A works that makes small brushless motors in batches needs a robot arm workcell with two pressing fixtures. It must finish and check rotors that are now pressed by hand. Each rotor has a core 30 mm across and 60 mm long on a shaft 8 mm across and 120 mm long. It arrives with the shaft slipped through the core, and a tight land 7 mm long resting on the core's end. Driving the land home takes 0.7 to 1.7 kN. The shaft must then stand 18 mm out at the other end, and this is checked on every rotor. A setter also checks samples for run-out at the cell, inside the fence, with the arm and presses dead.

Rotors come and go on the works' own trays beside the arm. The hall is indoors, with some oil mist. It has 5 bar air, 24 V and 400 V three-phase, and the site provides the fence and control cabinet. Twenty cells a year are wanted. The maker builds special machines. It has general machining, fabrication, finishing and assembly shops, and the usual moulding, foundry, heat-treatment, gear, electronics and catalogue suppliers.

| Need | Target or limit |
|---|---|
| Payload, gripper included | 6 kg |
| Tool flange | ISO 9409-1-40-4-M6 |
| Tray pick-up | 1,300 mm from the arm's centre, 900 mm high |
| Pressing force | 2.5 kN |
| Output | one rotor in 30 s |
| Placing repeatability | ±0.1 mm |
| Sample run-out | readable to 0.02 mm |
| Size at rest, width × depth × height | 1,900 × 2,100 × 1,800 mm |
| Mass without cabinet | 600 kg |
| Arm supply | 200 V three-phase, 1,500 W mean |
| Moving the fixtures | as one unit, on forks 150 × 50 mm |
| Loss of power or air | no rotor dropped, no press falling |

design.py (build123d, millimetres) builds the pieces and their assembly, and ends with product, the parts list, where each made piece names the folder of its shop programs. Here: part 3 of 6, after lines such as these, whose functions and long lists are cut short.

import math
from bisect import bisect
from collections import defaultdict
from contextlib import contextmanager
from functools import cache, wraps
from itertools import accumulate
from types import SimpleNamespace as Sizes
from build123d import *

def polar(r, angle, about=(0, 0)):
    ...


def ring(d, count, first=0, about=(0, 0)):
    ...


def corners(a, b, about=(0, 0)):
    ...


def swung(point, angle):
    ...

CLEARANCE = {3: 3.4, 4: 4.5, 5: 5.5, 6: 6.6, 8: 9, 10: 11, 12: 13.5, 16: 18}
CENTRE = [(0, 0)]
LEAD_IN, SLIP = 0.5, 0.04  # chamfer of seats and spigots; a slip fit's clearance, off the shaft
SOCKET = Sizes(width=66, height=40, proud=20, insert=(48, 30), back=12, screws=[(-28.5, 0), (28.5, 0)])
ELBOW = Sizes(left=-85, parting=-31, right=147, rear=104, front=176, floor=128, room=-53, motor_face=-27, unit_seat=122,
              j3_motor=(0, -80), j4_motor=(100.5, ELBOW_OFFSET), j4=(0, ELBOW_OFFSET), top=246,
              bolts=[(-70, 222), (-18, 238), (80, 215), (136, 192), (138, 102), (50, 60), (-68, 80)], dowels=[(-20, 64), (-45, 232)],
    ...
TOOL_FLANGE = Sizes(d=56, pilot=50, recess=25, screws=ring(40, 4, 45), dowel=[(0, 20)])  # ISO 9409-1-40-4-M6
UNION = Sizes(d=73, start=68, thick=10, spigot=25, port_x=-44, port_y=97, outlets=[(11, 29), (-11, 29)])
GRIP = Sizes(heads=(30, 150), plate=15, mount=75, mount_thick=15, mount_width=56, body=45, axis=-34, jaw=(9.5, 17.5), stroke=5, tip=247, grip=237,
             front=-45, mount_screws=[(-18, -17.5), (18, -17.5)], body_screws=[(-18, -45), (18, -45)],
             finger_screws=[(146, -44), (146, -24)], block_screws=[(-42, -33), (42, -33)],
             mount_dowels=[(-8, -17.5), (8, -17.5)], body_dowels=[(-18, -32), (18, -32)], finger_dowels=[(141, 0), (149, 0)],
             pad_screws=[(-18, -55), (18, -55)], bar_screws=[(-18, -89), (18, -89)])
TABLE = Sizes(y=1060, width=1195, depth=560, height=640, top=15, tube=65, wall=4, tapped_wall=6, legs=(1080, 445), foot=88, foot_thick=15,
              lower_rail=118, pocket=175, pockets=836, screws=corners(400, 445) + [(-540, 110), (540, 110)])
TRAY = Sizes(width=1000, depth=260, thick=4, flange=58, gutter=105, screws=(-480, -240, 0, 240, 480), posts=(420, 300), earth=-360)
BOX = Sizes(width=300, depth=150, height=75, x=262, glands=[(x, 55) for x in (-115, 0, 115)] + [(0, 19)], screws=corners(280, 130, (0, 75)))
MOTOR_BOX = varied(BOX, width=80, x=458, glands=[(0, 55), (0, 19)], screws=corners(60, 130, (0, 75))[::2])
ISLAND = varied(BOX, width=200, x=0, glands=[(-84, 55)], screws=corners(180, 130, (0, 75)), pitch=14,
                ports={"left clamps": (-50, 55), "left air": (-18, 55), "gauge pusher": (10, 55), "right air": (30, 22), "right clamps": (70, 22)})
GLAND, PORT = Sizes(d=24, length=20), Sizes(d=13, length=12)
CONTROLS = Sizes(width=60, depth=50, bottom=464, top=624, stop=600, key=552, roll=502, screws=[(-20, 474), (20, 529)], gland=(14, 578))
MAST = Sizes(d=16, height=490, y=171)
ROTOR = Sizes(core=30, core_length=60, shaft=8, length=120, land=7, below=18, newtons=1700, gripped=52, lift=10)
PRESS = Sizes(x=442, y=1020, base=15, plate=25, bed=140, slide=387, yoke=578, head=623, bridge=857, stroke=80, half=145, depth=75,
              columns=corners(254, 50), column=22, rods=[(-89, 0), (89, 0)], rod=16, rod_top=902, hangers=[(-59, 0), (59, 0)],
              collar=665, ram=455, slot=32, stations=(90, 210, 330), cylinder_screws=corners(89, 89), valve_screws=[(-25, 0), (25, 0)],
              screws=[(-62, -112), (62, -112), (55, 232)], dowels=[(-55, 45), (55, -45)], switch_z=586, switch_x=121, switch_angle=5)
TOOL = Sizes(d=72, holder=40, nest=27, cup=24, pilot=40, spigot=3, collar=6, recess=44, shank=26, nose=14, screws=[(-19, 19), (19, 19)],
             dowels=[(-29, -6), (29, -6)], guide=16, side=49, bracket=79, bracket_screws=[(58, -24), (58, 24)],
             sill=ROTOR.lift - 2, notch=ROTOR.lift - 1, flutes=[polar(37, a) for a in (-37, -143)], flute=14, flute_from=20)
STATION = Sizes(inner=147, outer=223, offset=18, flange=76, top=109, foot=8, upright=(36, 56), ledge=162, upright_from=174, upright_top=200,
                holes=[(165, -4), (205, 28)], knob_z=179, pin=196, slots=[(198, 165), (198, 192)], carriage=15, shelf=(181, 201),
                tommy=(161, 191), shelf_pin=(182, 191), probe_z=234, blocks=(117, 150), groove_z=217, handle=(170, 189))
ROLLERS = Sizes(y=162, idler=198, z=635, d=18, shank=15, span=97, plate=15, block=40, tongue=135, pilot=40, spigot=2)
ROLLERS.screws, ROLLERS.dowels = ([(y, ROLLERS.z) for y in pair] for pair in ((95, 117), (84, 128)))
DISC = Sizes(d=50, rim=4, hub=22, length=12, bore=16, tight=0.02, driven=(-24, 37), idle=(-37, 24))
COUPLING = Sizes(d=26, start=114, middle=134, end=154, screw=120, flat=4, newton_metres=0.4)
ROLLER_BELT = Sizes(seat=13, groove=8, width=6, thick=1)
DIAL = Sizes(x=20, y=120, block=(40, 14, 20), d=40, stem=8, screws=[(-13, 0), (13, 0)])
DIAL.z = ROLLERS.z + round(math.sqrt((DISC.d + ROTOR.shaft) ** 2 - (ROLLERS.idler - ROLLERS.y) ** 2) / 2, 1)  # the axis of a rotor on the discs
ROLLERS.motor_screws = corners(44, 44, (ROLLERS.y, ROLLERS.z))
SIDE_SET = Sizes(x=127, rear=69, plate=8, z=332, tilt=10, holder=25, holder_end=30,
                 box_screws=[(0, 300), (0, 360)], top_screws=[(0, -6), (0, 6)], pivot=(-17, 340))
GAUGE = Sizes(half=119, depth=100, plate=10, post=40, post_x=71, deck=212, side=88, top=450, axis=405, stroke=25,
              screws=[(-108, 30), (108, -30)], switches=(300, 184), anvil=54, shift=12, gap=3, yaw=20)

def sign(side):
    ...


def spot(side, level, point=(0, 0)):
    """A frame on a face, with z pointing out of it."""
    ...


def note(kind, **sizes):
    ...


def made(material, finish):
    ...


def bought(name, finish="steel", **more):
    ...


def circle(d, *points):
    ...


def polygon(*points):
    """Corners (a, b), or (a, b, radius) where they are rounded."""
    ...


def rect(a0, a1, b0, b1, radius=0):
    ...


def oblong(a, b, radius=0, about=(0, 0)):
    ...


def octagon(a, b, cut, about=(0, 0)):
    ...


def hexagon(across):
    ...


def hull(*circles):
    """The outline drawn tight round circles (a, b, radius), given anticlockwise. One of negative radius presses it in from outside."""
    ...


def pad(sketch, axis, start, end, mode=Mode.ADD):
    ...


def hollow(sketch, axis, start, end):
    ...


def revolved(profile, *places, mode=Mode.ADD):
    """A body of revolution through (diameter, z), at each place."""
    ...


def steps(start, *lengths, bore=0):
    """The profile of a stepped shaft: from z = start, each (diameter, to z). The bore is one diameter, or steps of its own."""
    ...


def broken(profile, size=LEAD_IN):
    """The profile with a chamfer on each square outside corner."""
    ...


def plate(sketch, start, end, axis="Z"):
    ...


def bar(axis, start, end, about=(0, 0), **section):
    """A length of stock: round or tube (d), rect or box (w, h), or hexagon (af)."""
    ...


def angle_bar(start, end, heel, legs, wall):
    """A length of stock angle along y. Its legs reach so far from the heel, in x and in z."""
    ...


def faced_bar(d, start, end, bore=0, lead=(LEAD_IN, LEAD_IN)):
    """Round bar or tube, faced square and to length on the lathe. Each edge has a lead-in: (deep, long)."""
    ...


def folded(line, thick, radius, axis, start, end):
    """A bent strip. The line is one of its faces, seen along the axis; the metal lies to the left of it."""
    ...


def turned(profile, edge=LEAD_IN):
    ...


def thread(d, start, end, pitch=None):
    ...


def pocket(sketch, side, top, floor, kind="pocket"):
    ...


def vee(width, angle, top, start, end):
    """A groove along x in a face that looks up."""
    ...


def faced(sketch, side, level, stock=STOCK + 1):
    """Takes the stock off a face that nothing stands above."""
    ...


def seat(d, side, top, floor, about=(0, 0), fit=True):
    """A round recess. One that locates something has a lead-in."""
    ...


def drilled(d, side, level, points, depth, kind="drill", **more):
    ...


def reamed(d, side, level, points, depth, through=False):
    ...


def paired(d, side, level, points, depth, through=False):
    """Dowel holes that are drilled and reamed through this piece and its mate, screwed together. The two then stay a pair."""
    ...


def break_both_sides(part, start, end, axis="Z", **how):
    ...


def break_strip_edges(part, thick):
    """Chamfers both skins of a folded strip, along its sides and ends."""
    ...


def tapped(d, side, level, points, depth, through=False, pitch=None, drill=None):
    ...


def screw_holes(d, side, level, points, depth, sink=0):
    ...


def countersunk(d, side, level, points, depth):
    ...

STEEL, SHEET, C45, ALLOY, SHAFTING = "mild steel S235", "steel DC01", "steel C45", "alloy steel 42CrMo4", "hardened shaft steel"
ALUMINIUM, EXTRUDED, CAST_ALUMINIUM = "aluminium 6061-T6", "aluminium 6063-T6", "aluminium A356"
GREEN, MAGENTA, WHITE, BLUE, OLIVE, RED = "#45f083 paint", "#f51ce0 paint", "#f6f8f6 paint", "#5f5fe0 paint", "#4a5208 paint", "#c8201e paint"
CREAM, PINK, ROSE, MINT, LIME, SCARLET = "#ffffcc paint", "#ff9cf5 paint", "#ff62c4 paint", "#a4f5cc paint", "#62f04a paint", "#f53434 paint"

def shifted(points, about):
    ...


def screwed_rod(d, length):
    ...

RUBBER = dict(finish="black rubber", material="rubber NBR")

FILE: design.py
PLATE_TOP, PLATE_BOTTOM = -UNION.thick, -UNION.thick - GRIP.plate
HEAD_FACE = GRIP.mount + GRIP.mount_thick


@made(ALUMINIUM, PINK)
def make_gripper_plate():
    g = GRIP
    faces = [swung((g.mount, hand * g.mount_width / 2), a) for a in g.heads for hand in (-1, 1)]
    with BuildPart() as p:
        plate(polygon((-66, g.front, 4), (66, g.front, 4), *faces), PLATE_BOTTOM, PLATE_TOP)
        seat(UNION.spigot, "+Z", PLATE_TOP, PLATE_TOP - 5)
        screw_holes(6, "+Z", PLATE_TOP, TOOL_FLANGE.screws, g.plate)
        drilled(9, "+Z", PLATE_TOP, UNION.outlets, g.plate)
        reamed(6, "+Z", PLATE_TOP, [(a, -b) for a, b in TOOL_FLANGE.dowel], 8)
        for angle in g.heads:
            for point in g.mount_screws:
                at = Rot(0, 0, angle) * spot("+X", g.mount, point)
                note("slanted tap", at=at, d=5, core=4.2, depth=13, drill=15)
                revolved(steps(-15, (4.2, -13), (5, 0)), at, mode=Mode.SUBTRACT)
            for point in g.mount_dowels:
                at = Rot(0, 0, angle) * spot("+X", g.mount, point)
                note("slanted paired", at=at, d=4, depth=6)
                revolved(steps(-6, (4, 0)), at, mode=Mode.SUBTRACT)
        screw_holes(5, "+Z", PLATE_TOP, g.block_screws, g.plate, sink=5.5)
    return p.part


@made(ALUMINIUM, ROSE)
def make_gripper_mount():
    g, half = GRIP, GRIP.mount_width / 2
    with BuildPart() as p:
        plate(polygon((-half, PLATE_TOP), (-half, -83, 24), (half, -83, 24), (half, PLATE_TOP)), g.mount, HEAD_FACE, "X")
        screw_holes(5, "+X", HEAD_FACE, g.mount_screws, g.mount_thick, sink=5.5)
        screw_holes(5, "+X", HEAD_FACE, g.body_screws, g.mount_thick)
        paired(4, "+X", HEAD_FACE, g.mount_dowels, g.mount_thick, through=True)
        reamed(4, "+X", HEAD_FACE, g.body_dowels, 6)
    return p.part


AIR_GRIPPER = "parallel gripper with air cylinder, bore 20, stroke 5 a jaw, normally closed: its spring grips with 60 N, air at 5 bar opens it"
JAW_FACE = HEAD_FACE + GRIP.body


@bought(AIR_GRIPPER, "#14c88c paint", grams=260)
def make_gripper_body():
    g = GRIP
    with BuildPart() as p:
        pad(oblong(50, 46, 3, (0, g.axis)), "X", HEAD_FACE, JAW_FACE)
        for hand in (-1, 1):
            near, far = hand * (g.jaw[0] - g.stroke), hand * g.jaw[1]
            hollow(rect(JAW_FACE - 16, JAW_FACE - 6, g.axis - 19, g.axis + 19) + rect(JAW_FACE - 7, JAW_FACE, g.axis - 15, g.axis + 15), "Y", near, far)
            for z in (-12, 12):
                hollow(circle(4, (hand * 24, g.axis + z)), "X", HEAD_FACE, JAW_FACE)  # switch grooves
            hollow(circle(5, *[(HEAD_FACE + 6, g.axis + z) for z in (-17.5, 0, 17.5)]), "Y", hand * 22, hand * 25)  # side fixing holes
            revolved(broken(steps(0, (10, 5), (7, 9))), spot("+Z", g.axis + 23, (HEAD_FACE + 14, hand * 9)))  # speed screws
        tapped(5, "-X", HEAD_FACE, g.body_screws, 12)
        reamed(4, "-X", HEAD_FACE, g.body_dowels, 7)
    return p.part


@bought(AIR_GRIPPER, grams=35)
def make_gripper_jaw():
    """Its origin lies on the head's axis."""
    g = GRIP
    with BuildPart() as p:
        pad(rect(JAW_FACE - 15.97, JAW_FACE - 6.03, -18.97, 18.97) + rect(JAW_FACE - 7, JAW_FACE + 18, -14.97, 14.97), "Y", *g.jaw)
        tapped(4, "+Y", g.jaw[1], shifted(g.finger_screws, (0, -g.axis)), 8, through=True)
        reamed(4, "+Y", g.jaw[1], g.finger_dowels, 5)
    return p.part


@made("acetal (POM)", "#558a2a plastic")
def make_finger():
    g = GRIP
    edge = [(JAW_FACE + 2, 24), (166, 24, 10), (192, 9, 20), (g.tip - 16, 8), (g.tip - 15, 6), (g.tip, 6)]
    with BuildPart() as p:
        plate(polygon(*edge, *[(c[0], -c[1], *c[2:]) for c in edge[::-1]]), g.jaw[1], g.jaw[1] + 12, "Y")
        pocket(oblong(10, 28, 4.5, (g.grip, 0)), "-Y", g.jaw[1], g.jaw[1] + 1.5)  # its two edges centre the core
        screw_holes(4, "-Y", g.jaw[1], shifted(g.finger_screws, (0, -g.axis)), 12)
        reamed(4, "-Y", g.jaw[1], g.finger_dowels, 12, through=True)
        drilled(6, "-Y", g.jaw[1], [(190, 0)], 12)
    return p.part


@made(ALUMINIUM, PINK)
def make_pusher_block():
    g = GRIP
    with BuildPart() as p:
        bar("X", -50, 50, (g.front + 12, PLATE_BOTTOM - 20), w=24, h=40)
        tapped(5, "+Z", PLATE_BOTTOM, g.block_screws, 13)
        tapped(6, "-Y", g.front, g.pad_screws, 13)
    return p.part


@made(ALUMINIUM, "#ff86c0 paint")
def make_pusher_plate():
    g = GRIP
    with BuildPart() as p:
        plate(rect(-33, 33, -100, -41, 1.5) - circle(CLEARANCE[6], *g.pad_screws, *g.bar_screws), g.front - 6, g.front, "Y")
    return p.part


@made("acetal (POM)", "#ff86c0 plastic")
def make_pusher_bar():
    """Nudges a rotor down into its nest."""
    with BuildPart() as p:
        bar("X", -33, 33, (GRIP.front + 10, -94), w=20, h=30)
        tapped(6, "-Y", GRIP.front, GRIP.bar_screws, 20, through=True)
    return p.part


VALVE = Sizes(left=30, right=55, rear=76, bottom=179, top=213)


@bought("twin 3/2 solenoid valve 24 V 1 W, 4 mm ports", "#0c5a6e plastic", grams=70)
def make_gripper_valve():
    with BuildPart() as p:
        pad(rect(VALVE.left, VALVE.right, VALVE.bottom, VALVE.top, 2), "Y", VALVE.rear, ELBOW.rear)
        screw_holes(4, "-Y", VALVE.rear, ELBOW.valve, ELBOW.rear - VALVE.rear, sink=6)
    return p.part


# ======== Table: z = 0 is the floor ========

TOP_UNDER = TABLE.height - TABLE.top
UPPER_RAIL = TOP_UNDER - TABLE.tube / 2
PRESS_AT = [(hand * PRESS.x, PRESS.y - TABLE.y) for hand in (-1, 1)]
GAUGE_AT = (0, PRESS.y - TABLE.y)
MASTS = [(x + hand * SIDE_SET.x, y + MAST.y) for x, y in PRESS_AT for hand in (-1, 1)] + [(GAUGE.post_x, GAUGE_AT[1] + MAST.y)]
SQUARE_TUBE = dict(w=TABLE.tube, h=TABLE.tube, wall=TABLE.wall, r=6)


@made(STEEL, CREAM)
def make_table_foot():
    with BuildPart() as p:
        plate(oblong(TABLE.foot, TABLE.foot + 40, 4, (0, 20)) - circle(14, (0, 62)), 0, TABLE.foot_thick)
    return p.part


@made(STEEL, CREAM)
def make_table_leg():
    with BuildPart() as p:
        bar("Z", TABLE.foot_thick, TOP_UNDER, **SQUARE_TUBE)
        tapped(5, "+Y", TABLE.tube / 2, CONTROLS.screws, TABLE.wall, through=True)
    return p.part


def rail(axis, top_screws=(), tray_screws=(), posts=()):
    half, face = (TABLE.legs["XY".index(axis)] - TABLE.tube) / 2, TABLE.tube / 2
    tube = {**SQUARE_TUBE, "wall": TABLE.tapped_wall, "r": 9} if top_screws else SQUARE_TUBE
    with BuildPart() as p:
        bar(axis, -half, half, **tube)
        drilled(6, "-Z", -face, CENTRE, tube["wall"])  # vent for welding
        for d, side, points in ((6, "+Z", top_screws), (6, "+Y", tray_screws), (5, "+Y", posts)):
            if points:
                tapped(d, side, face, points, tube["wall"], through=True)
    return p.part


@made(STEEL, CREAM)
def make_upper_long_rail():
    return rail("X", [(x, 0) for x, _ in TABLE.screws[:2]], [(x, 0) for x in TRAY.screws], [(x, 0) for x in TRAY.posts])


@made(STEEL, CREAM)
def make_upper_short_rail():
    return rail("Y", [(0, TABLE.screws[-1][1])])


@made(STEEL, CREAM)
def make_lower_long_rail():
    return rail("X")


@made(STEEL, CREAM)
def make_lower_short_rail():
    return rail("Y")


@made(STEEL, CREAM)
def make_fork_pocket():
    half = (TABLE.legs[1] + TABLE.tube) / 2
    with BuildPart() as p:
        bar("Y", -half, half, w=TABLE.pocket, h=TABLE.tube, wall=5, r=10)
        break_both_sides(p, -half, half, "Y", mouth=True)
    return p.part


@made(STEEL, CREAM)
def make_table_top():
    t = TABLE
    with BuildPart() as p:
        plate(oblong(t.width, t.depth, 24), TOP_UNDER, t.height)
        countersunk(6, "+Z", t.height, t.screws, t.top)
        tapped(8, "+Z", t.height, MASTS + [q for at in PRESS_AT for q in shifted(PRESS.screws, at)], t.top, through=True)
        tapped(6, "+Z", t.height, shifted(GAUGE.screws, GAUGE_AT), t.top, through=True)
        paired(8, "+Z", t.height, [q for at in PRESS_AT for q in shifted(PRESS.dowels, at)], 10)
        break_both_sides(p, TOP_UNDER, t.height)
    return p.part


@made(C45, "zinc steel")
def make_cable_mast():
    return screwed_rod(MAST.d, MAST.height)


def on_rail(*places):
    return [(x, TABLE.tube / 2) for x in places]

@made(STEEL, CREAM)
def make_box_tray():
    t = TRAY
    with BuildPart() as p:
        folded([(0, t.flange), (0, 0), (t.depth, 0)], t.thick, t.thick, "X", -t.width / 2, t.width / 2)
        break_strip_edges(p, t.thick)
        screw_holes(6, "+Y", t.thick, on_rail(*t.screws), t.thick)
        screw_holes(5, "+Y", t.thick, on_rail(*t.posts), t.thick)
        tapped(5, "+Y", t.thick, on_rail(t.earth), t.thick, through=True)
        for box in (BOX, MOTOR_BOX, ISLAND):
            tapped(5, "+Z", t.thick, [q for x in sorted({-box.x, box.x}) for q in shifted(box.screws, (x, t.gutter))], t.thick, through=True)
    return p.part


def enclosure(box):
    """y = 0 is the wall with the glands. The screws' wells lie outside the sealed room."""
    pad(oblong(box.width, box.depth, 5, (0, box.depth / 2)), "Z", 0, box.height)
    revolved(broken(steps(-3, (GLAND.d, GLAND.length)), 2), *[spot("-Y", 0, q) for q in box.glands])
    screw_holes(5, "+Z", box.height, box.screws, box.height, sink=box.height - 6)


def round_socket(box, x):
    revolved(steps(0, (27, 20), bore=[(0, 8), (22, 20)]), spot("+Y", box.depth, (x, box.height / 2)))


@bought("terminal box IP65 300x150x75, 24 V: 72 terminals of 3.5 mm, four glands with multi-hole seals, "
        "a 42-pole signal socket and a 12-pole M23 socket for the stop circuit", "grey plastic", grams=1700)
def make_junction_box():
    """Each ends 59 cores, on 207 of its 252 of terminals."""
    with BuildPart() as p:
        enclosure(BOX)
        pad(oblong(SOCKET.width, SOCKET.height, 3, (-50, BOX.height / 2)), "Y", BOX.depth, BOX.depth + SOCKET.proud)
        hollow(oblong(SOCKET.width - 9, SOCKET.height - 7, 2, (-50, BOX.height / 2)), "Y", BOX.depth + SOCKET.proud - 8, BOX.depth + SOCKET.proud)
        round_socket(BOX, 60)
    return p.part


@bought("terminal box IP65 80x150x75, 400 V: three terminals and two for earth, two glands, an M23 power socket", "grey plastic", grams=480)
def make_motor_box():
    with BuildPart() as p:
        enclosure(MOTOR_BOX)
        round_socket(MOTOR_BOX, 0)
    return p.part


@bought("valve island IP65, 24 V: filter, monitored two-channel dump valve, five 3/2 solenoid valves of 1 W, two 8 mm outlets", "aluminium", grams=2600)
def make_valve_island():
    """All the table's air passes its dump valve. Its valves work the four clamps and the gauge's pusher."""
    i = ISLAND
    ports = [(x + shift, z) for name, (x, z) in i.ports.items() for shift in ((-i.pitch / 2, i.pitch / 2) if "clamps" in name else [0])]
    with BuildPart() as p:
        enclosure(i)
        revolved(broken(steps(-3, (PORT.d, PORT.length))), *[spot("-Y", 0, q) for q in ports])
        revolved(steps(0, (18, 18), bore=10), spot("+Y", i.depth, (40, i.height / 2)))  # inlet for the works' air
        revolved(broken(steps(-3, (20, 30)), 2), spot("+Y", i.depth, (-40, i.height / 2)))  # silencer
    return p.part


@bought("control station IP65, 24 V, all with two channels: latching 40 mm mushroom stop, key switch run/check, "
        "three-position hold-to-run button", "yellow plastic", grams=380)
def make_control_station():
    """One on each rear leg, inside the fence. Nothing on it can start or reset the arm or a press."""
    c = CONTROLS
    with BuildPart() as p:
        pad(rect(-c.width / 2, c.width / 2, c.bottom, c.top, 5), "Y", 0, c.depth)
        revolved(broken(steps(-5, (28, 16), (40, 30)), 2), spot("+Y", c.depth, (0, c.stop)))
        revolved(steps(0, (30, 8), bore=[(0, 6), (24, 8)]), *[spot("+Y", c.depth, (0, z)) for z in (c.key, c.roll)])
        pad(oblong(2.5, 20, 1, (0, c.key)), "Y", c.depth + 6, c.depth + 28)
        screw_holes(5, "+Y", c.depth, c.screws, c.depth, sink=c.depth - 6)
    return p.part


# ======== Presses ========

BUSH_D, SMALL_BUSH_D = 20, 14


def press_plate(half, depth, cut=22):
    return octagon(2 * half, 2 * depth, cut)


def loading_slot(width, depth=100):
    return circle(width) + rect(-width / 2, width / 2, -depth, 0)


@made(STEEL, "#e47cf0 paint")
def make_press_base():
    star = [swung(c, a) for a in PRESS.stations for c in ((248, -72, 25), (248, 72, 25), (*polar(105, 60), 30))]
    with BuildPart() as p:
        plate(polygon(*star), 0, PRESS.base)
        screw_holes(8, "+Z", PRESS.base, PRESS.screws, PRESS.base, sink=8.5)
        paired(8, "+Z", PRESS.base, PRESS.dowels, PRESS.base, through=True)
        screw_holes(8, "-Z", 0, PRESS.rods, PRESS.base, sink=8.5)
        screw_holes(5, "-Z", 0, [swung(q, a) for a in PRESS.stations for q in STATION.holes], PRESS.base, sink=6)
        break_both_sides(p, 0, PRESS.base)
    return p.part


BED_TOP, SLIDE_TOP, YOKE_TOP, HEAD_TOP, BRIDGE_TOP = (z + PRESS.plate for z in (PRESS.bed, PRESS.slide, PRESS.yoke, PRESS.head, PRESS.bridge))
BED_SCREW = (sum(STATION.upright) / 2, PRESS.bed + PRESS.plate / 2)


@made(STEEL, "#957a4c paint")
def make_bed_plate():
    s, outline = STATION, press_plate(PRESS.half, 46, 4)
    arm = [(0, 5), (135, 5, 5), (145, s.upright[0] + 1), (s.upright_from, s.upright[0] + 1), (s.upright_from, s.upright[1]), (0, s.upright[1])]
    for a in PRESS.stations:
        outline += polygon(*[swung(c, a) for c in arm])
    with BuildPart() as p:
        plate(outline - loading_slot(PRESS.slot), PRESS.bed, BED_TOP)
        screw_holes(8, "-Z", PRESS.bed, PRESS.columns, PRESS.plate, sink=9)
        drilled(PRESS.rod + 0.5, "-Z", PRESS.bed, PRESS.rods, PRESS.plate)
        tapped(5, "+Z", BED_TOP, TOOL.screws + TOOL.bracket_screws, 12)
        reamed(6, "+Z", BED_TOP, TOOL.dowels, 11)
        for a in PRESS.stations:
            at = Rot(0, 0, a) * spot("+X", s.upright_from, BED_SCREW)
            note("slanted tap", at=at, d=6, core=5, depth=15, drill=18)
            revolved(steps(-18, (5, -15), (6, 0)), at, mode=Mode.SUBTRACT)
        break_both_sides(p, PRESS.bed, BED_TOP)
    return p.part


SLIDE_DEPTH = 40
FLAG = Sizes(square=20, beam=306, screws=[(0, PRESS.slide + 6.5), (0, SLIDE_TOP - 6.5)])


@made(STEEL, "#8484ff paint")
def make_slide_plate():
    with BuildPart() as p:
        plate(press_plate(110, SLIDE_DEPTH) - loading_slot(PRESS.slot), PRESS.slide, SLIDE_TOP)
        screw_holes(8, "-Z", PRESS.slide, PRESS.hangers, PRESS.plate, sink=9)
        reamed(BUSH_D, "-Z", PRESS.slide, PRESS.rods, PRESS.plate, through=True)
        tapped(5, "-Z", PRESS.slide, TOOL.screws + TOOL.bracket_screws, 12)
        reamed(6, "-Z", PRESS.slide, TOOL.dowels, 11)
        tapped(5, "+Y", SLIDE_DEPTH, FLAG.screws, 12)
    return p.part


@made(STEEL, "#6cb474 paint")
def make_yoke_plate():
    with BuildPart() as p:
        plate(press_plate(114, 40), PRESS.yoke, YOKE_TOP)
        reamed(BUSH_D, "+Z", YOKE_TOP, PRESS.rods + PRESS.hangers, PRESS.plate, through=True)
        screw_holes(12, "+Z", YOKE_TOP, CENTRE, PRESS.plate)
    return p.part


SWITCH_SCREW = PRESS.switch_x + 14


@made(STEEL, "#62f0b0 paint")
def make_head_plate():
    """Both sides of its tongue are milled in one clamping; they and their dowels line up the two ends of the rollers."""
    r = ROLLERS
    with BuildPart() as p:
        plate(press_plate(PRESS.half, PRESS.depth, 20) + rect(-r.span - 1, r.span + 1, 0, r.tongue, 1) - circle(40), PRESS.head, HEAD_TOP)
        screw_holes(8, "+Z", HEAD_TOP, PRESS.columns, PRESS.plate, sink=9)
        drilled(PRESS.rod + 0.2, "+Z", HEAD_TOP, PRESS.rods, PRESS.plate)
        screw_holes(10, "-Z", PRESS.head, PRESS.cylinder_screws, PRESS.plate, sink=11)
        tapped(5, "-Z", PRESS.head, [(-SWITCH_SCREW, 0), (SWITCH_SCREW, 0)], 10)
        for side in ("-X", "+X"):
            level = sign(side) * r.span
            pocket(rect(level, level + 14 * sign(side), PRESS.depth - 7, r.tongue + 8, 6.5), "+Z", HEAD_TOP, PRESS.head - 0.5)
            tapped(8, side, level, r.screws, 17)
            paired(6, side, level, r.dowels, 10)
        tapped(4, "+Z", HEAD_TOP, shifted(DIAL.screws, (DIAL.x, DIAL.y)), 12)
        break_both_sides(p, PRESS.head, HEAD_TOP)
    return p.part


@made(STEEL, "#eefcfc paint")
def make_bridge_plate():
    with BuildPart() as p:
        plate(press_plate(110, 60), PRESS.bridge, BRIDGE_TOP)
        screw_holes(10, "+Z", BRIDGE_TOP, PRESS.cylinder_screws, PRESS.plate, sink=11)
        drilled(PRESS.rod + 0.2, "+Z", BRIDGE_TOP, PRESS.rods, PRESS.plate)
        screw_holes(5, "-Z", PRESS.bridge, PRESS.valve_screws, PRESS.plate, sink=9)
        break_both_sides(p, PRESS.bridge, BRIDGE_TOP)
    return p.part


def tapped_rod(d, start, end):
    with BuildPart() as p:
        faced_bar(d, start, end)
        tapped(8, "-Z", start, CENTRE, 17)
        tapped(8, "+Z", end, CENTRE, 17)
    return p.part


@made(C45, "#84f4f4 paint")
def make_column():
    return tapped_rod(PRESS.column, BED_TOP, PRESS.head)


@made(SHAFTING, "#b4ecd0 paint")
def make_guide_rod():
    return tapped_rod(PRESS.rod, PRESS.base, PRESS.rod_top)


@made(SHAFTING, "#3c96e6 paint")
def make_hanger_rod():
    return tapped_rod(PRESS.rod, SLIDE_TOP, YOKE_TOP)


@made(ALUMINIUM, MINT)
def make_rod_cap():
    with BuildPart() as p:
        turned(steps(0, (32, 12), bore=CLEARANCE[8]))
    return p.part


@made(ALUMINIUM, "#e0507a paint")
def make_rod_collar():
    with BuildPart() as p:
        bar("Z", 0, 36, af=27)
        drilled(PRESS.rod + 0.2, "+Z", 36, CENTRE, 36)
        tapped(6, "+Y", 13.5, [(0, 18)], 7, through=True)
    return p.part


@bought("sintered bronze bush 16x20x25", "bronze")
def make_guide_bush():
    with BuildPart() as p:
        revolved(broken(steps(0, (BUSH_D + SLIP, PRESS.plate), bore=PRESS.rod + 0.06), 0.4))
    return p.part


@bought("sintered bronze bush 10x14x15", "bronze")
def make_roller_bush():
    with BuildPart() as p:
        revolved(broken(steps(0, (SMALL_BUSH_D + SLIP, ROLLERS.plate), bore=10), 0.4))
    return p.part


@bought("washer ISO 7093 M8")
def make_hanger_washer():
    with BuildPart() as p:
        revolved(steps(0, (24, 2), bore=8.4))
    return p.part


COUPLING_TOP = YOKE_TOP + 13


@made(ALLOY, "#ff6f9c paint")
def make_ram():
    with BuildPart() as p:
        turned(steps(PRESS.ram, (28, PRESS.yoke), (12, COUPLING_TOP + 18)), 1)
        thread(12, COUPLING_TOP + 18, COUPLING_TOP - 4)
    return p.part


@made(C45, "#3c48c0 paint")
def make_coupling_disc():
    with BuildPart() as p:
        turned(steps(YOKE_TOP, (60, COUPLING_TOP), bore=CLEARANCE[12]))
    return p.part


PILOT_FLOOR, CUP_FLOOR = TOOL.holder - TOOL.spigot - 0.5, TOOL.holder + TOOL.nest - TOOL.cup
# The slide comes down 34 and the ram closes its gap of 43, so the shaft meets the depth stop 3 before the stroke ends.
SLIDE_TRAVEL = PRESS.slide - BED_TOP - 2 * CUP_FLOOR - (ROTOR.length - ROTOR.below)


@made("tool steel O1", "steel")
def make_punch():
    """Its collar lies between the upper holder and the slide plate. The ram presses on its head, and its nose on the shaft."""
    with BuildPart() as p:
        turned(steps(-PRESS.plate, (TOOL.shank, 0), (TOOL.recess - 1, TOOL.collar), (TOOL.shank - 0.2, PILOT_FLOOR), (TOOL.nose - 0.2, CUP_FLOOR)))
    return p.part


@made("tool steel O1", "steel")
def make_depth_stop():
    """Stands on the bed, in the lower holder; it is changed with the type of rotor."""
    with BuildPart() as p:
        turned(steps(0, (TOOL.recess - 1, TOOL.collar), (TOOL.shank - 0.2, CUP_FLOOR - ROTOR.below)))
    return p.part


@made(ALUMINIUM, "aluminium")
def make_slide_flag():
    """Dips into the beams of the two slanted sensors when the shaft is home; their tilt sets the height."""
    with BuildPart() as p:
        bar("Z", FLAG.beam + SLIDE_TRAVEL, SLIDE_TOP, (0, SLIDE_DEPTH + FLAG.square / 2), w=FLAG.square, h=FLAG.square)
        screw_holes(5, "+Y", SLIDE_DEPTH + FLAG.square, FLAG.screws, FLAG.square)
    return p.part


def finger_flutes(side, top, floor):
    for about in TOOL.flutes:
        pocket(circle(TOOL.flute, about), side, top, floor)


@made("tool steel O1", "#3ce896 paint")
def make_tool_holder():
    with BuildPart() as p:
        turned(steps(0, (TOOL.d + 4, 5), (TOOL.d, TOOL.holder), bore=[(TOOL.recess, TOOL.collar), (TOOL.shank, PILOT_FLOOR), (TOOL.pilot, TOOL.holder)]))
        pocket(rect(-11, 11, -50, 0, 9), "+Z", TOOL.holder, -0.5)
        finger_flutes("+Z", TOOL.holder, TOOL.flute_from)
        screw_holes(5, "+Z", TOOL.holder, TOOL.screws, TOOL.holder)
        reamed(6, "-Z", 0, TOOL.dowels, 10)
    return p.part


@made("tool steel O1", "#8cc8a0 paint")
def make_nest():
    """It is open in front, down to a sill: the core comes in sideways over that, and is set down into a ring slit only for the shaft."""
    with BuildPart() as p:
        turned(steps(-TOOL.spigot, (TOOL.pilot - SLIP, 0), (TOOL.d - 4, TOOL.nest), bore=[(TOOL.nose, TOOL.nest - TOOL.cup), (ROTOR.core + 0.4, TOOL.nest)]))
        pocket(rect(-6, 6, -45, 0, 5.5), "-Z", -TOOL.spigot, TOOL.nest + 0.5)  # way of the shaft
        pocket(rect(-PRESS.slot / 2, PRESS.slot / 2, -45, 6, 8.5), "+Z", TOOL.nest, TOOL.nest - TOOL.cup + TOOL.sill)
        finger_flutes("-Z", 0, TOOL.nest + 0.5)
        screw_holes(5, "+Z", TOOL.nest, TOOL.screws, TOOL.nest, sink=17)
        for side in ("-X", "+X"):
            drilled(8, side, sign(side) * (TOOL.d / 2 - 2), [(0, TOOL.side - TOOL.holder)], 21)
    return p.part


@made("tool steel O1", "#8cc8a0 paint")
def make_shaft_guide():
    """The lifted shaft's end comes in by a notch. As the slide sinks, the funnel finds it, and the closed bore holds it upright under the punch."""
    t, floor, bore = TOOL, TOOL.nest - TOOL.cup, ROTOR.shaft + 0.2
    outside = steps(-t.spigot, (t.pilot - SLIP, 0), (t.d - 4, t.nest))[:-2]
    with BuildPart() as p:
        turned(outside + [(20, t.nest), (bore, t.guide), (bore, floor + 0.5), (t.nose, floor + 0.5), (t.nose, -t.spigot)])
        pocket(rect(-6, 6, -45, -12, 5.5), "-Z", -t.spigot, t.nest + 0.5)
        pocket(rect(-6, 6, -45, 6, 5.5), "+Z", t.nest, t.nest - t.notch)
        finger_flutes("-Z", 0, t.nest + 0.5)
        screw_holes(5, "+Z", t.nest, t.screws, t.nest, sink=17)
        drilled(6.5, "-X", 2 - t.d / 2, [(0, t.side - t.holder)], t.d / 2 - 4)
    return p.part


CLAMP = Sizes(d=36, length=34, leg=6, stroke=20, screws=[(-12, 0), (12, 0)])


@made(EXTRUDED, "#ff86a8 paint")
def make_clamp_bracket():
    x, t, top = TOOL.bracket, CLAMP.leg, TOOL.side + 16
    with BuildPart() as p:
        angle_bar(-31, 31, (x, 0), (-40, 80), t)
        pocket(rect(-43, 43, top, top + 24, 11), "+X", x, x - t - 0.5)
        pocket(rect(22, 46, -43, 43, 11), "-Z", 0, t + 0.5)
        screw_holes(5, "+Z", t, TOOL.bracket_screws, t)
        screw_holes(4, "+X", x, shifted(CLAMP.screws, (0, TOOL.side)), t)
    return p.part


AIR_CLAMP = "short-stroke air cylinder 16 x 20, single-acting"


@bought(AIR_CLAMP, "#148c28 paint", grams=80)
def make_air_clamp():
    with BuildPart() as p:
        revolved(broken(steps(0, (CLAMP.d, CLAMP.length), bore=[(0, 3), (16, 8 + CLAMP.stroke), (6.06, CLAMP.length)])))
        pad(rect(-14, 14, 15, 41), "Z", 0, 5)
        pad(rect(-14, 14, 27, 41, 1), "Z", 5, 25)  # silencer of the spring's room
        for y in (31, 36):
            hollow(rect(-15, 15, 7, 26) - rect(-13, 13, 0, 24), "Y", y, y + 1.5)
        tapped(4, "-Z", 0, CLAMP.screws, 8)
    return p.part


def plunger(work):
    """It meets work of that diameter 1 before its stroke ends."""
    with BuildPart() as p:
        revolved(steps(3, (15.94, 8), (6, TOOL.bracket - CLAMP.leg - CLAMP.stroke - work / 2 + 1)))
    return p.part


@bought(AIR_CLAMP, grams=15)
def make_clamp_plunger():
    return plunger(ROTOR.core)


@bought(AIR_CLAMP, grams=17)
def make_long_plunger():
    return plunger(ROTOR.shaft)


PRESS_CYLINDER = "air cylinder 100 x 80, double-acting, with four M10 threads in each end cap, 3.9 kN at 5 bar"
CYLINDER = Sizes(square=110, thread=16, front_cap=HEAD_TOP + 50, rear_cap=PRESS.bridge - 38, ports=(HEAD_TOP + 36, PRESS.bridge - 26))


@bought(PRESS_CYLINDER, "#cc50ff paint", grams=3700)
def make_press_cylinder():
    c = CYLINDER
    with BuildPart() as p:
        for side, end, cap in (("-Z", HEAD_TOP, c.front_cap), ("+Z", PRESS.bridge, c.rear_cap)):
            pad(oblong(c.square, c.square, 10), "Z", end, cap)
            tapped(10, side, end, PRESS.cylinder_screws, c.thread)
        pad(circle(108) + circle(22, *corners(86, 86)), "Z", c.front_cap, c.rear_cap)
        revolved(steps(HEAD_TOP, (25.06, c.front_cap), (100, c.rear_cap)), mode=Mode.SUBTRACT)
        revolved(steps(-4, (18, 0), bore=9), *[spot("-Y", -c.square / 2, (0, z)) for z in c.ports], mode=Mode.SUBTRACT)  # cushion screws
    return p.part


@bought(PRESS_CYLINDER, "chrome", grams=1500)
def make_press_piston():
    with BuildPart() as p:
        revolved(steps(COUPLING_TOP, (25, CYLINDER.front_cap + PRESS.stroke), (99.94, CYLINDER.rear_cap)))
        tapped(12, "-Z", COUPLING_TOP, CENTRE, 22)
    return p.part


@bought("5/2 solenoid valve 24 V 2 W on its sub-base, with pilot check valve and silencers", "#88f878 paint", grams=520)
def make_press_valve():
    with BuildPart() as p:
        pad(oblong(84, 50, 4), "Z", 0, 7)
        pad(octagon(94, 56, 18), "Z", 7, 52)
        chamfer(p.faces().sort_by(Axis.Z)[-1].edges(), 2)
        revolved(broken(steps(-8, (34, 10), (20, 17), (8, 24)), 1), spot("-X", -47, (0, 32)), spot("+X", 47, (0, 32)))
        pad(circle(6, *ring(27, 4, 45, (0, 32))), "X", -61, 61)  # studs of the coils
        for x in (-27, 27):
            hollow(rect(-29, 29, 8, 53) - rect(-27, 27, 0, 51), "X", x - 0.5, x + 0.5)  # seams of the end caps
        heads = [(-20, 44), (20, 15)]
        pad(circle(8, *heads), "Y", -30, -28)
        for about in heads:
            hollow(Pos(about) * hexagon(3), "Y", -30, -28)
        tapped(5, "-Z", 0, PRESS.valve_screws, 12)
    return p.part


ROLLER_AXES = [(ROLLERS.y, ROLLERS.z), (ROLLERS.idler, ROLLERS.z)]
STRAP = Sizes(y=106, bottom=487, screws=[(0, 497), (0, 518)])


def motor_plate(side):
    """The seat of the gear motor's spigot and the bushes' bores are cut in one clamping, from the motor's side."""
    r, face = ROLLERS, sign(side) * ROLLERS.plate / 2
    with BuildPart() as p:
        plate(polygon((76, 605, 10), (140, 473, 10), (184, 473, 10), (215, 605, 10), (215, 707, 30), (76, 707, 30)), -r.plate / 2, r.plate / 2, "X")
        seat(r.pilot, side, face, face - sign(side) * (r.spigot + 0.5), ROLLER_AXES[0])
        reamed(SMALL_BUSH_D, side, face, ROLLER_AXES, r.plate, through=True)
        paired(6, side, face, r.dowels, r.plate, through=True)
        screw_holes(6, side, face, r.motor_screws, r.plate)
        screw_holes(8, side, face, r.screws, r.plate)
        break_both_sides(p, -r.plate / 2, r.plate / 2, "X")
    return p.part


@made(STEEL, LIME)
def make_left_motor_plate():
    return motor_plate("-X")


@made(STEEL, LIME)
def make_right_motor_plate():
    return motor_plate("+X")


STRAP_OFFSET = SIDE_SET.x - ROLLERS.span - ROLLERS.block / 2


@made(ALUMINIUM, LIME)
def make_roller_block():
    r = ROLLERS
    with BuildPart() as p:
        bar("Y", 76, 215, (0, PRESS.head + 22.5), w=r.block, h=45)
        reamed(SMALL_BUSH_D, "+X", r.block / 2, ROLLER_AXES, r.block, through=True)
        paired(6, "+X", r.block / 2, r.dowels, r.block, through=True)
        screw_holes(8, "+X", r.block / 2, r.screws, r.block)
        screw_holes(6, "+Z", PRESS.head + 45, [(-STRAP_OFFSET, STRAP.y), (STRAP_OFFSET, STRAP.y)], 45, sink=7)
        for d, top in ((28, 76), (17, 77)):
            seat(d, "-Y", top, top + 1, (0, PRESS.head + 22.5), fit=False)
    return p.part


ROLLER_END, JOURNAL_END, JOURNAL = ROLLERS.span - 0.3, ROLLERS.span + ROLLERS.plate - 1, 9.95
DISC_SEAT, DRIVEN_END = DISC.bore + DISC.tight, COUPLING.middle - 4


def roller_shaft(shoulders, end):
    """From the belt's end: journal, belt seat, a disc's seat on each side of the body, and the other journal."""
    near, far = shoulders
    turned(steps(-JOURNAL_END, (JOURNAL, -ROLLER_END), (ROLLER_BELT.seat, ROLLER_BELT.groove - ROLLER_END), (ROLLERS.shank, near - DISC.length),
                 (DISC_SEAT, near), (ROLLERS.d, far), (DISC_SEAT, far + DISC.length), (ROLLERS.shank, ROLLER_END), (JOURNAL, end)), 0.3)


@made(C45, "steel")
def make_driven_roller():
    with BuildPart() as p:
        roller_shaft(DISC.driven, DRIVEN_END)
        pocket(oblong(22, 10, 4.5, (0, COUPLING.screw)), "+X", JOURNAL / 2 + 0.2, COUPLING.flat)
    return p.part


@made(C45, "steel")
def make_idle_roller():
    with BuildPart() as p:
        roller_shaft(DISC.idle, JOURNAL_END)
    return p.part


@made("tool steel O1", "steel")
def make_roller_disc():
    """Hardened; rim and bore are ground in one chucking."""
    with BuildPart() as p:
        turned(steps(0, (DISC.d, DISC.rim), (DISC.hub, DISC.length), bore=DISC.bore), 0.3)
    return p.part


@bought("Oldham coupling with friction slip hub, bores 12 (flatted) and 10, set to 0.4 Nm", grams=110)
def make_slip_coupling():
    """It passes torque but no side load, and slips at 16 N on the discs' rim, so that a finger stops them."""
    c = COUPLING
    with BuildPart() as p:
        revolved(broken(steps(c.start, (c.d, c.middle - 2), (c.d - 2, c.middle + 2), (c.d, c.end))))
        hollow(circle(10), "Z", c.start, c.middle - 3)
        hollow(circle(12) - rect(5.02, 7, -6, 6), "Z", c.middle + 3, c.end)
        tapped(6, "+X", c.d / 2, [(0, c.screw)], 9, through=True)
    return p.part


@bought("elastic flat belt 6 x 1, 113 long as fitted", **RUBBER)
def make_roller_belt():
    """Both rollers turn the same way, so the gap between them draws nothing in."""
    b = ROLLER_BELT
    inside, outside = (hull(*[(*axis, b.seat / 2 + t) for axis in ROLLER_AXES]) for t in (0, b.thick))
    with BuildPart() as p:
        pad(outside - inside, "X", -b.width / 2, b.width / 2)
    return p.part


DIAL_TOP = HEAD_TOP + DIAL.block[2]


@made(ALUMINIUM, "aluminium")
def make_dial_holder():
    width, depth, height = DIAL.block
    with BuildPart() as p:
        bar("X", -width / 2, width / 2, (0, HEAD_TOP + height / 2), w=depth, h=height)
        reamed(DIAL.stem, "+Y", depth / 2, [(0, DIAL.z)], depth, through=True)
        tapped(4, "+Z", DIAL_TOP, CENTRE, 7.5, through=True)
        screw_holes(4, "+Z", DIAL_TOP, DIAL.screws, height)
    return p.part


@bought("dial indicator 40, 5 x 0.01, stem 8", "chrome", grams=70)
def make_dial_indicator():
    """It lies face up, and its tip stands 1 into the place of the core, which touches nothing else."""
    back, tip = -DIAL.block[1] / 2 - 1, (ROLLERS.y + ROLLERS.idler - ROTOR.core) / 2 + 1 - DIAL.y
    with BuildPart() as p:
        revolved(broken(steps(-8, (DIAL.d, 10), bore=[(0, 9), (DIAL.d - 4, 10)])), Pos(0, back - DIAL.d / 2))
        revolved(broken(steps(back - 2, (DIAL.stem - 0.02, 14), (4, tip)), 1.5), spot("+Y", 0))
    return p.part


GEAR_MOTOR = "helical gear motor 400 V three-phase 60 W, 10 rpm, with coupling lantern"  # the discs turn a rotor once a second
TERMINALS = Sizes(start=-251, end=-175, top=74)


@bought(GEAR_MOTOR, "#7cf860 paint", grams=4200)
def make_roller_gearbox():
    with BuildPart() as p:
        revolved(broken(steps(-124, (143, -104), (139, -95), (147, -15)), 1))
        with Locations((0, 0, -70)), PolarLocations(72.5, 2, 45):
            Box(4, 1, 112, mode=Mode.SUBTRACT)  # seam of the case
        pad(oblong(60, 60, 4), "Z", -15, 0)
        revolved(broken(steps(-4, (ROLLERS.pilot - SLIP, ROLLERS.spigot))))
        revolved(steps(-80, (90, -60), (12.06, -44), (COUPLING.d + 6, ROLLERS.spigot)), mode=Mode.SUBTRACT)
        for axis in "XY":
            hollow(circle(8, (0, ROLLERS.span + ROLLERS.plate - COUPLING.screw)), axis, -30, 30)  # for the key of the coupling's screw
        tapped(6, "+Z", 0, shifted(ROLLERS.motor_screws, (-ROLLERS.y, -ROLLERS.z)), 13)
    return p.part


@bought(GEAR_MOTOR, "#7434e0 paint", grams=3900)
def make_roller_motor():
    with BuildPart() as p:
        revolved(broken(steps(-245, (106, -160), (98, -150), (68, -130), (103, -124)), 1))
        with Locations((0, 0, -202.5)), PolarLocations(57, 28):
            Box(11, 3.5, 85)
        pad(rect(-35, 35, TERMINALS.start + 6, TERMINALS.end, 4), "X", 35, TERMINALS.top)
    return p.part


@bought(GEAR_MOTOR, MINT, grams=300)
def make_fan_cowl():
    with BuildPart() as p:
        revolved([(0, -303), (90, -303), (125, -286), (125, -245), (121, -245), (121, -285), (89, -301), (0, -301)])
        with Locations((0, 0, -302)), PolarLocations(28, 12):
            Box(24, 4, 4, mode=Mode.SUBTRACT)
    return p.part


@bought(GEAR_MOTOR, grams=700)
def make_gear_motor_shaft():
    with BuildPart() as p:
        revolved(steps(-79.95, (88, -60.05), (11.98, -26)))
        hollow(rect(5, 7, -6, 6), "Z", -43, -26)
    return p.part


@bought("twin air regulator with gauges, 0.5 to 8 bar", LIME, grams=420)
def make_regulator():
    """x = 0 is its middle; it is screwed on by either end."""
    front, z = STRAP.y - 46, STRAP.bottom + 20.5
    with BuildPart() as p:
        pad(oblong(94, 41, 2, (0, z)), "Y", front, STRAP.y - 6)
        gauges = [spot("-Y", front, (x, z)) for x in (-24, 24)]
        revolved(steps(0, (28, 7), bore=[(0, 5), (23, 7)]), *gauges)
        revolved(steps(4, (15, 6.5), bore=6), *gauges)
        tapped(5, "+Y", STRAP.y - 6, [q for x in (-37, 37) for q in shifted(STRAP.screws, (x, 0))], 10)
    return p.part


@made(ALUMINIUM, LIME)
def make_regulator_strap():
    with BuildPart() as p:
        bar("Z", STRAP.bottom, PRESS.head, (0, STRAP.y), w=20, h=12)
        tapped(6, "+Z", PRESS.head, [(0, STRAP.y)], 14)
        screw_holes(5, "+Y", STRAP.y + 6, STRAP.screws, 12)
    return p.part


# ---- Sensors and boxes on the columns: x = 0 is a pair of columns, and +x points outward

CLAMP_BLOCK_Z = PRESS.slide + PRESS.plate / 2
COLUMN_PAIR = [(0, y) for _, y in PRESS.columns[1:3]]
FAR_BOX = -174
SHIELD = Sizes(x=(-89, -54), z=(323, 346), thick=2, screws=[(-83, 336), (-65, 333)])


@made(ALUMINIUM, "#20b838 paint")
def make_column_clamp():
    with BuildPart() as p:
        bar("Y", -42, SIDE_SET.rear, (8, 0), w=45, h=PRESS.plate)
        drilled(PRESS.column + 0.2, "+Z", PRESS.plate / 2, COLUMN_PAIR, PRESS.plate)
        tapped(8, "+X", 30.5, [(COLUMN_PAIR[0][1], 0)], 21, through=True)
        pocket(rect(-48, SIDE_SET.rear + 6, -2.5, 2.5, 2.2), "+X", 30.5, 23)
        tapped(5, "+Y", SIDE_SET.rear, SIDE_SET.top_screws, 12)
    return p.part


def box_plate(inward=0):
    s, far = SIDE_SET, inward < FAR_BOX
    outline, holes = rect(-12, 12, 292, SLIDE_TOP, 2) + oblong(16, 14, 2, s.pivot), s.box_screws + shifted(s.top_screws, (0, CLAMP_BLOCK_Z))
    if inward:
        outline += rect(max(inward, -101), 22, 314, 350, 2)
    if far:
        outline += [rect(inward, 0, 322, 350, 2), rect(FAR_BOX - 10, FAR_BOX + 10, 292, 368, 2)]
        holes = holes + shifted(s.box_screws, (FAR_BOX, 0))
    with BuildPart() as p:
        plate(outline, -s.plate / 2, s.plate / 2, "Y")
        screw_holes(5, "+Y", s.plate / 2, holes, s.plate)
        tapped(4, "+Y", s.plate / 2, [s.pivot] + SHIELD.screws * far, s.plate, through=True)
    return p.part


@made(STEEL, WHITE)
def make_box_plate():
    return box_plate(-29)


@made(STEEL, WHITE)
def make_long_box_plate():
    return box_plate(FAR_BOX - 5)


@made(STEEL, WHITE)
def make_box_strap():
    return box_plate()


@made(SHEET, "#2c3c14 paint")
def make_glare_shield():
    """A matt patch on the long plate, 10 behind the sensor's beam, which grazes the white paint there."""
    with BuildPart() as p:
        plate(rect(*SHIELD.x, *SHIELD.z, 2) - circle(CLEARANCE[4], *SHIELD.screws), 0, SHIELD.thick, "Y")
    return p.part


def side_box(*lamps):
    with BuildPart() as p:
        pad(rect(-28, 31, 290, 368, 4), "Y", 0, 45)
        revolved(steps(-3, (14, 0), bore=11), *[spot(*face, q) for face in (("-Y", 0), ("+Y", 45)) for q in lamps], mode=Mode.SUBTRACT)
        tapped(5, "-Y", 0, SIDE_SET.box_screws, 10)
    return p.part


@bought("signal box 24 V 1 W, its three lamps showing to front and rear: ready, good, reject", "#f5402e plastic", grams=180)
def make_signal_box():
    return side_box((20, 313), (20, 329), (20, 345))


@bought("gauge amplifier for three probes, 24 V, in a die-cast box", "#e4fcfc paint", grams=200)
def make_amplifier_box():
    return side_box((8, 310), (-14, 320))


SENSOR_DROP = 13


@made(ALUMINIUM, "#2c3c14 paint")
def make_sensor_holder():
    """Swivels on one screw, at its origin, which a key reaches between column and guide rod."""
    with BuildPart() as p:
        bar("X", -6, SIDE_SET.holder_end, (0, -8), w=SIDE_SET.holder, h=28)
        tapped(12, "+X", SIDE_SET.holder_end, [(0, -SENSOR_DROP)], 20, pitch=1, drill=37)
        screw_holes(4, "+Y", SIDE_SET.holder / 2, CENTRE, SIDE_SET.holder)
    return p.part


@bought("laser light sensor M12, 1 mm spot, background suppressed beyond 130 mm, 24 V PNP, with lock nut", "#2030e8 plastic", grams=35)
def make_photo_sensor():
    with BuildPart() as p:
        revolved(broken(steps(-16, (12, 24), (14, 44), (11, 48), (13, 60), (8, 66))))
        pad(hexagon(17), "Z", 0, 4)
        thread(12, 0, -16, pitch=1)
    return p.part


@bought("laser distance probe, 12 mm barrel, 24 V, 0 to 10 V", "#2030e8 plastic", grams=50)
def make_gauge_probe():
    with BuildPart() as p:
        revolved(broken(steps(-28, (11.98, 0), (15, 32), (13, 48), (14, 64), (8, 73))))
    return p.part


SWITCH = Sizes(elbow=44, tail=16)


@bought("inductive switch M12, 24 V PNP, with lock nut and angled lead", "#58d858 plastic", grams=35)
def make_stroke_switch():
    return angled_switch(10, SWITCH.elbow)  # 2 off the raised yoke, of 4 that it senses


@bought("laser light switch M12, 1 mm spot, background suppressed beyond 115 mm, 24 V PNP, with lock nut and angled lead", "#ff20d0 plastic", grams=40)
def make_presence_switch():
    return angled_switch(10, SWITCH.elbow + 14)


def angled_switch(nose, elbow):
    with BuildPart() as p:
        revolved(broken(steps(-nose, (12, 4), (10, elbow - 20), (13, elbow - 9), (10, elbow))))
        pad(hexagon(15), "Z", 0, 3)
        revolved(broken(steps(-8, (12, 10), (7, SWITCH.tail))), spot("+X", 0, (0, elbow)))
        thread(12, 0, -nose, pitch=1)
    return p.part


@made(EXTRUDED, "black paint")
def make_switch_bracket():
    x, t, top = PRESS.switch_x, PRESS.switch_angle, PRESS.head
    with BuildPart() as p:
        angle_bar(-13, 13, (x, top), (25, -50), t)
        tapped(12, "-X", x, [(0, PRESS.switch_z)], t, through=True, pitch=1)
        screw_holes(5, "+Z", top, [(SWITCH_SCREW, 0)], t)
    return p.part


# ---- Radial gauge stations: x points away from the press's axis

@made(ALUMINIUM, "#ffb4ff paint")
def make_pedestal():
    s, flange, web = STATION, 7, 6
    bay = rect(s.inner - 12, s.outer + 12, PRESS.base + flange, s.top - flange, 11)
    with BuildPart() as p:
        bar("Z", PRESS.base, s.top, ((s.inner + s.outer) / 2, s.offset), w=s.flange, h=s.flange)
        for side in ("-Y", "+Y"):
            pocket(bay, side, s.offset + sign(side) * s.flange / 2, s.offset + sign(side) * web / 2)
        tapped(5, "+Z", s.top, s.holes, flange, through=True)
        tapped(5, "-Z", PRESS.base, s.holes, flange, through=True)
    return p.part


@made(ALUMINIUM, "#f4fa8c paint")
def make_station_bracket():
    s, (near, far), foot = STATION, STATION.upright, STATION.top + STATION.foot
    with BuildPart() as p:
        bar("Z", s.top, s.upright_top, ((s.inner + s.outer) / 2, s.offset), w=s.flange, h=s.flange)
        pocket(rect(s.inner - 12, s.outer + 12, foot, s.upright_top + 6, 11), "-Y", far - s.flange, near)
        pocket(rect(s.inner - 10, s.ledge, foot, s.upright_top + 10, 6.5), "+Y", far, near - 0.5)
        pocket(rect(s.ledge - 12, s.upright_from, near - 12, far + 12, 11), "+Z", s.upright_top, PRESS.bed)  # the bed stands on this ledge
        for x, z in s.slots:
            pocket(hull((x - 5, z, 2.75), (x + 5, z, 2.75)), "+Y", far, near - 0.5)
        drilled(16, "+Y", far, [(s.pin, s.knob_z)], far - near)
        tapped(6, "+X", s.outer, [(BED_SCREW[0], s.knob_z)], 20, through=True)
        screw_holes(6, "+X", s.outer, [BED_SCREW], s.outer - s.upright_from)
        screw_holes(5, "+Z", foot, s.holes, s.foot)
    return p.part


CARRIAGE_FACE = STATION.upright[0] - STATION.carriage


@made(ALUMINIUM, WHITE)
def make_carriage():
    s = STATION
    with BuildPart() as p:
        bar("X", s.inner + 5, s.outer + 1, (CARRIAGE_FACE + s.carriage / 2, 184), w=s.carriage, h=75)
        tapped(5, "+Y", s.upright[0], s.slots, 11, drill=s.carriage)
        reamed(6, "+Y", s.upright[0], [(s.pin, s.knob_z)], 10)
        reamed(6, "-Y", CARRIAGE_FACE, [s.shelf_pin], 10)
        screw_holes(6, "+Y", s.upright[0], [s.tommy], s.carriage)
    return p.part


@made(ALUMINIUM, "#5a9cf0 paint")
def make_gauge_shelf():
    s = STATION
    with BuildPart() as p:
        bar("X", 100, 195, (CARRIAGE_FACE - 17.5, sum(s.shelf) / 2), w=35, h=s.shelf[1] - s.shelf[0])
        tapped(6, "+Y", CARRIAGE_FACE, [s.tommy], 12)
        reamed(6, "+Y", CARRIAGE_FACE, [s.shelf_pin], 11)
        tapped(6, "-Y", CARRIAGE_FACE - 35, [s.handle], 12)
        screw_holes(5, "-Z", s.shelf[0], [(x, 0) for x in s.blocks], s.shelf[1] - s.shelf[0])
    return p.part


def probe_block(x, clamp):
    s, top = STATION, STATION.probe_z + 13
    with BuildPart() as p:
        bar("Z", s.shelf[1], top if clamp else top - 6, (x, 0), w=32, h=25)
        reamed(12 if clamp else 8, "+X", x + 16, [(0, s.probe_z)], 32, through=True)
        tapped(5, "-Z", s.shelf[1], [(x, 0)], 12)
        for side in ("-Y", "+Y"):
            pocket(oblong(44, 4, 1.9, (x, s.groove_z)), side, sign(side) * 12.5, sign(side) * 11.5)
        if clamp:
            tapped(5, "-Y", -12.5, [(x, s.groove_z)], 7)
            tapped(6, "+Z", top, [(x + 8, 0)], 8, through=True)
    return p.part


@made(ALUMINIUM, "#a850e0 paint")
def make_probe_clamp():
    return probe_block(STATION.blocks[1], True)


@made(ALUMINIUM, PINK)
def make_probe_shield():
    return probe_block(STATION.blocks[0], False)


TOMMY_SHANK, KNOB_SHANK = 25, 38


@bought("tommy screw DIN 6304 M6x25", "blackened steel")
def make_tommy_screw():
    with BuildPart() as p:
        revolved(broken(steps(-TOMMY_SHANK, (6, 0), (10, 34))))
        pad(circle(4, (0, 29)), "Y", -22, 22)
        thread(6, 0, -TOMMY_SHANK)
    return p.part


@bought("ball knob 25 on an M6 stem", "#c0fcfc plastic", grams=22)
def make_ball_knob():
    """The carriage is drawn back against its adjuster by it."""
    with BuildPart() as p:
        revolved(steps(-10, (6, 0), (12, 18)))
        with Locations((0, 0, 27)):
            Sphere(12.5)
        thread(6, 0, -10)
    return p.part


@bought("knob screw M6x38, 30 across", "#b4bc50 plastic", grams=25)
def make_adjuster_knob():
    with BuildPart() as p:
        revolved(steps(-KNOB_SHANK, (6, 0), (13, 6)))
        revolved(broken(steps(6, (30, 18)), 2))
        hollow(circle(5, *ring(33, 10)), "Z", 6, 18)
        thread(6, 0, -KNOB_SHANK)
    return p.part

# ======== Length gauge ========

GAUGE_FLOOR, GAUGE_OUTER = GAUGE.deck + 2 * GAUGE.plate, GAUGE.side + GAUGE.plate
GAUGE.floor_screws, GAUGE.side_screws = [(-30, -38), (30, 38)], [(GAUGE.side + GAUGE.plate / 2, y) for y in (-30, 30)]
GAUGE.support_screws, GAUGE.arm_screws, GAUGE.arm_end = [(0, 325), (0, 345)], [(-10, 430), (10, 430)], 155
GAUGE.support, GAUGE.anvil_screws = (312, 372), [(y, GAUGE.axis) for y in (-18, 18)]


def gauge_plate(level):
    plate(oblong(2 * GAUGE.half, GAUGE.depth, 3), level, level + GAUGE.plate)


@made(STEEL, MINT)
def make_stand_base():
    with BuildPart() as p:
        gauge_plate(0)
        screw_holes(6, "+Z", GAUGE.plate, GAUGE.screws, GAUGE.plate, sink=6)
    return p.part


@made(STEEL, MINT)
def make_stand_post():
    with BuildPart() as p:
        bar("Z", GAUGE.plate, GAUGE.deck, w=GAUGE.post, h=GAUGE.post, wall=4, r=10)
        tapped(12, "+X", GAUGE.post / 2, [(0, GAUGE.switches[1])], 4, through=True, pitch=1)
        drilled(12, "-X", -GAUGE.post / 2, [(0, GAUGE.switches[1])], 4)
    return p.part


@made(STEEL, MINT)
def make_stand_deck():
    with BuildPart() as p:
        gauge_plate(GAUGE.deck)
        tapped(6, "+Z", GAUGE.deck + GAUGE.plate, GAUGE.floor_screws, GAUGE.plate, through=True)
    return p.part


@made(ALUMINIUM, SCARLET)
def make_gauge_floor():
    g = GAUGE
    with BuildPart() as p:
        gauge_plate(g.deck + g.plate)
        screw_holes(6, "-Z", g.deck + g.plate, g.floor_screws, g.plate)
        screw_holes(5, "-Z", g.deck + g.plate, [(hand * x, y) for hand in (-1, 1) for x, y in g.side_screws], g.plate, sink=5.5)
    return p.part


@made(ALUMINIUM, SCARLET)
def make_gauge_side():
    g = GAUGE
    with BuildPart() as p:
        bar("Z", GAUGE_FLOOR, g.top, (g.side + g.plate / 2, 0), w=g.plate, h=g.depth)
        tapped(20, "+X", GAUGE_OUTER, [(0, g.axis)], g.plate, through=True, pitch=1.5)
        tapped(12, "+X", GAUGE_OUTER, [(0, g.switches[0])], g.plate, through=True, pitch=1)
        tapped(5, "+X", GAUGE_OUTER, g.support_screws, g.plate, through=True)
        screw_holes(5, "+X", GAUGE_OUTER, g.arm_screws + g.anvil_screws, g.plate)
        tapped(5, "-Z", GAUGE_FLOOR, g.side_screws, 13)
    return p.part


REST_SCREW = GAUGE.side - 7.5


@made(ALUMINIUM, "#b0fcfc paint")
def make_rest_support():
    g = GAUGE
    with BuildPart() as p:
        bar("Z", *g.support, (REST_SCREW, 0), w=15, h=50)
        screw_holes(5, "+X", g.side, g.support_screws, 15)
        tapped(5, "+Z", g.support[1], [(REST_SCREW, 0)], 12)
    return p.part


VEE = Sizes(width=20, angle=120, slot=11)
VEE.apex = GAUGE.axis - ROTOR.core / 2 / math.sin(math.radians(VEE.angle / 2))
VEE.top = VEE.apex + VEE.width / 2 / math.tan(math.radians(VEE.angle / 2))


@made(C45, "steel")
def make_vee_rest():
    """Its hardened vee carries the core on the gauge's axis, and is low enough to let the fingers past its middle."""
    z, half, wide, high = GAUGE.support[1], GAUGE.side - 1, 50, 25
    with BuildPart() as p:
        bar("X", -half, half, (0, z + high / 2), w=wide, h=high)
        faced(oblong(2 * half, wide), "+Z", VEE.top, stock=z + high - VEE.top)
        pocket(oblong(2 * half + 16, VEE.slot, 4.5), "+Z", VEE.top, z + 10)
        vee(VEE.width, VEE.angle, VEE.top, -half, half)
        screw_holes(5, "+Z", z + 10, [(-REST_SCREW, 0), (REST_SCREW, 0)], 10)
    return p.part


@made(C45, "steel")
def make_gauge_anvil():
    """The core is pushed against its hardened face; the shaft passes through the slot to the probe, which so reads the stand-out."""
    g, top = GAUGE, GAUGE.axis + 15
    with BuildPart() as p:
        bar("X", g.anvil - 1, g.side + 1, (0, top - 12.5), w=50, h=25)
        for side, level in (("-X", g.anvil), ("+X", g.side)):
            faced(oblong(52, 27, 0, (0, top - 12.5)), side, level, stock=1)
        pocket(rect(g.anvil - 8, g.side + 8, -5.5, 5.5, 4.5), "+Z", top, g.axis - 6)
        tapped(5, "+X", g.side, g.anvil_screws, 12)
    return p.part


@made(ALUMINIUM, SCARLET)
def make_probe_arm():
    with BuildPart() as p:
        bar("X", GAUGE_OUTER, GAUGE.arm_end, (0, GAUGE.arm_screws[0][1]), w=40, h=20)
        tapped(5, "-X", GAUGE_OUTER, GAUGE.arm_screws, 12)
        tapped(5, "+X", GAUGE.arm_end, GAUGE.arm_screws, 12)
    return p.part


@made(STEEL, WHITE)
def make_probe_plate():
    g = GAUGE
    with BuildPart() as p:
        plate(rect(-20, 20, 384, 440, 2), g.arm_end, g.arm_end + 6, "X")
        screw_holes(5, "+X", g.arm_end + 6, g.arm_screws, 6)
        tapped(20, "+X", g.arm_end + 6, [(0, g.axis)], 6, through=True, pitch=1.5)
    return p.part


LENGTH_PROBE_TAIL = 100
